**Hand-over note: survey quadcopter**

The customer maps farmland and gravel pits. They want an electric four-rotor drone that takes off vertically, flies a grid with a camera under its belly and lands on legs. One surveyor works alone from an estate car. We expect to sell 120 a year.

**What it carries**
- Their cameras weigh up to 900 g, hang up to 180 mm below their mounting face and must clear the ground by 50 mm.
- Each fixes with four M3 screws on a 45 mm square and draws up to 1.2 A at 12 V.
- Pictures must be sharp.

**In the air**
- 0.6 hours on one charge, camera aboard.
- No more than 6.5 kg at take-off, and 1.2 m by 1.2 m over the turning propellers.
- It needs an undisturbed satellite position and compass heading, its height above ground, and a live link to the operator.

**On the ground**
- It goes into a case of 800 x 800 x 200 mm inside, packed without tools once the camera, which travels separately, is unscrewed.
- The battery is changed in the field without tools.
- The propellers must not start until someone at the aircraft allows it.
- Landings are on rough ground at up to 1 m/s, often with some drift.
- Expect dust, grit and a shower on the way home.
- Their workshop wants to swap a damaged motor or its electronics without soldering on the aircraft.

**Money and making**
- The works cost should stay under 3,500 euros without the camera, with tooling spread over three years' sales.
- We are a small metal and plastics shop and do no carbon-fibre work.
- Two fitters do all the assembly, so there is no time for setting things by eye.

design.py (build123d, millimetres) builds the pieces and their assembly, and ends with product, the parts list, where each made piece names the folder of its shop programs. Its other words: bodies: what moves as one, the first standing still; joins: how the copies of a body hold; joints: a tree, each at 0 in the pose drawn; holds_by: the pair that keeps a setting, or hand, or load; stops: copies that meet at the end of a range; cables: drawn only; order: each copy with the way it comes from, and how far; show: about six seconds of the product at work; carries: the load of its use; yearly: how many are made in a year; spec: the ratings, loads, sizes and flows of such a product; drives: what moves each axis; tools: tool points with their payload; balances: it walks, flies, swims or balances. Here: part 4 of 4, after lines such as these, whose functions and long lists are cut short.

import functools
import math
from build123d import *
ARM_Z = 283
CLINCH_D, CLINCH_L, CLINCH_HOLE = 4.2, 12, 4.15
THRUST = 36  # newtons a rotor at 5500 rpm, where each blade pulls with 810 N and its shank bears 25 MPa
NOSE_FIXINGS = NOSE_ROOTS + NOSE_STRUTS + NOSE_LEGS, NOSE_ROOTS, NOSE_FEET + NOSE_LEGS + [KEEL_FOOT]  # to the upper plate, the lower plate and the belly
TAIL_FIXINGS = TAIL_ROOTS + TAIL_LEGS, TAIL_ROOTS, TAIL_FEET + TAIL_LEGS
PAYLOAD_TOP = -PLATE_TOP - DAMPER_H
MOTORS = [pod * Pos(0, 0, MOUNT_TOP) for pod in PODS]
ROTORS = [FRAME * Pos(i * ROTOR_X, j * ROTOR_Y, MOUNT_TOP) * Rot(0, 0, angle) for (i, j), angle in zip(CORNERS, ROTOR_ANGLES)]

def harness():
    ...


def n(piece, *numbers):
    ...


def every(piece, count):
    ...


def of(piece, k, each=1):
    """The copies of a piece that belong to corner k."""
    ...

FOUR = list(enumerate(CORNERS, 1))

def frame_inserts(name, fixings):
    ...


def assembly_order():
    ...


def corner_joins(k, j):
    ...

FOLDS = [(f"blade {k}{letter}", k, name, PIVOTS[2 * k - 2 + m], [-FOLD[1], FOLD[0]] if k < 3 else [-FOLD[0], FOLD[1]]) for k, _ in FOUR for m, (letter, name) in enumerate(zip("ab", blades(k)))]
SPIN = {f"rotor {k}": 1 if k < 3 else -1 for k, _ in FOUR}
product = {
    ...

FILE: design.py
    # The bearings' outer rings are pressed into the base; the shaft slides through their inner rings, which lie between its shims, bell and clip
    "joins": [
        *[[rib, spar, "glue"] for rib in every("Wing rib", 2) for spar in every("Spar", 2)],
        *[[pin, piece, "press"] for k in (1, 2) for pin, spar in zip(of("Rib pin", k, 2), every("Spar", 2)) for piece in (spar, f"Wing rib-{k}")],
        *[[f"Tee-{k}", f"Spar-{spar}", "glue"] for k, spar in enumerate((2, 1, 1, 2), 1)],
        *[join for k in (1, 2) for join in (
            *[[tee, f"Arm-{k}", "clamp"] for tee in of("Tee", k, 2)], [f"Lead guide-{k}", f"Arm-{k}", "glue"], [f"Arm doubler-{k}", f"Arm-{k}", "glue"], *[[c, f"Wing rib-{k}", "press"] for c in of("Rib insert", k, 2)],
            [f"Plate grommet-{k}", "Upper plate-1", "snap"], [f"Battery pad-{k}", "Upper plate-1", "glue"], [f"Battery strap-{k}", "Battery sleeve-1", "tie"],
            [f"Loom tie-{k}", "Lower plate-1", "tie"], *[[c, f"Battery stop-{k}", "press"] for c in of("Stop insert", k, 2)],
            [f"Latch cup-{k}", f"Canopy bush-{k}", "press"], [f"Latch stud-{k}", f"Latch receptacle-{k}", "snap"], [f"Belly seal-{k}", "Lower shell-1", "glue"])],
        *[join for k, (i, j) in FOUR for join in corner_joins(k, j)],
        *[[c, post, "press"] for k, post in enumerate(("Nose post-1", "Tail post-1"), 1) for c in of("Post insert", k, 2) + of("Latch receptacle", k)],
        *[[c, f"{name} frame-1", "press"] for name, fixings in (("Nose", NOSE_FIXINGS), ("Tail", TAIL_FIXINGS)) for c in frame_inserts(name, fixings)],
        *[[c, "GNSS stand-1", "press"] for c in n("Mast insert", 1, 2)], *[[c, "Antenna mast-1", "press"] for c in n("Mast insert", 3, 4)],
        *[[c, plate, "snap"] for c in every("Damper", 4) for plate in ("Lower plate-1", "Payload plate-1")],
        *[[c, plate, "snap"] for c in every("Autopilot damper", 4) for plate in ("Upper plate-1", "Autopilot tray-1")],
        *[[c, "Payload plate-1", "press"] for c in every("Payload standoff", 4)], *[[c, "Canopy-1", "glue"] for c in every("Canopy bush", 2)],
        *[[f"Foam tape-{k}", piece, "glue"] for k, pair in enumerate([("Autopilot tray-1", "Autopilot-1")] * 2 + [("Upper plate-1", "Telemetry radio-1"), ("Upper plate-1", "Control receiver-1")], 1) for piece in pair],
        ["Canopy trim-1", "Canopy-1", "glue"], ["Wing grommet-1", "Upper shell-1", "snap"], ["Window trim-1", "Lower shell-1", "snap"], ["Rangefinder-1", "Rangefinder housing-1", "glue"],
        ["Battery plug-1", "Battery socket-1", "press"], *[["Battery terminal-1", c, "glue"] for c in every("Cell holder", 2)],
    ],
    "joints": [
        *[{"name": f"rotor {k}", "type": "hinge", "on": "frame", "moves": f"rotor {k}", "at": list(ROTORS[k - 1].position), "axis": [0, 0, 1]} for k, _ in FOUR],
        # a wave washer keeps each blade where the hand sets it; spinning pulls it straight
        *[{"name": name, "type": "hinge", "on": f"rotor {k}", "moves": name, "at": list(pivot.position), "axis": [0, 0, 1], "range": span, "holds_by": [f"Blade washer-{2 * m + 1}", copy]}
          for m, (name, k, copy, pivot, span) in enumerate(FOLDS)],
    ],
    "stops": [{"joint": name, "at": end, "between": [copy, f"Prop hub-{k}"]} for name, k, copy, _, span in FOLDS for end in span],
    # 300 rpm a volt is 0.032 N m an ampere: 20 A rated, 30 A peak; 5500 rpm under load
    "drives": [{"joint": f"rotor {k}", "by": [f"Stator-{k}", f"Magnet ring-{k}"], "rated": 0.65, "peak": 0.95, "speed": 33000, "brake": False} for k, _ in FOUR],
    "tools": [{"on": "Payload plate-1", "at": [0, 0, ARM_Z + PAYLOAD_TOP - CLINCH_L], "payload_kg": 0.9}],
    "carries": [{"on": ["Payload plate-1"], "newtons": 27}],  # the camera at 3 g
    # Rails: 21.6 V (25.2 full) from the battery, 27 A in hover and 120 A with all four motors at their peak, by two 10 AWG leads, the QS8 plug and two short leads to the power board;
    #   5 V 2 A from the board's first converter, by the power lead with the current and voltage signals, to the autopilot; 12 V 1.5 A from its second, with the camera trigger, to the payload socket.
    #   Each converter has a fuse of its own, so that a fault of the camera leaves the autopilot running.
    #   The payload, power and signal leads have JST GH plugs of five, six and seven poles, so that each fits its own header only.
    # Motors 1 to 4: each has a 40 A speed controller in its pod and three 18 AWG phase leads with an MR60 plug; two 16 AWG leads and a signal lead, twisted together, reach the controller
    #   from an MR60 socket of the power board, which takes the four signals from the autopilot by the signal lead. They end in a socket for plus, a pin for minus and a keyed plug,
    #   and are drawn through the arm ready-made. There are no brakes, encoders or fans: the controllers read and brake the rotors through the windings.
    # GNSS receiver, rangefinder, telemetry radio and control receiver: 5 V and data from the autopilot, one lead each; a coaxial cable from the radio to the antenna.
    # Start: after the arming button is pressed, the autopilot keeps the motors off for 10 s and then waits for the radio's start command.
    # Stop: the arming button (its own lead to the autopilot) or the radio's kill command cuts the four motor signals; pulling the QS8 plug cuts everything.
    "cables": harness(),
    "order": assembly_order(),
    "show": [
        {"move": {name: 360 * way for name, way in SPIN.items()}, "seconds": 1.2},
        {"move": {name: 2880 * way for name, way in SPIN.items()}, "seconds": 3, "steady": True},
        {"move": {name: 3240 * way for name, way in SPIN.items()}, "seconds": 1},
        {"move": {name: 90 if name.endswith("a") else -90 for name, *_ in FOLDS}, "seconds": 1.2},
    ],
    "spec": {
        "grams": 4100,
        "volts": 25.2, "watts": 580, "run_hours": 0.6,
        "loads": [{"on": f"Motor mount-{k}", "newtons": THRUST, "way": [0, 0, 1], "at": list(MOTORS[k - 1].position)} for k, _ in FOUR],
    },
}
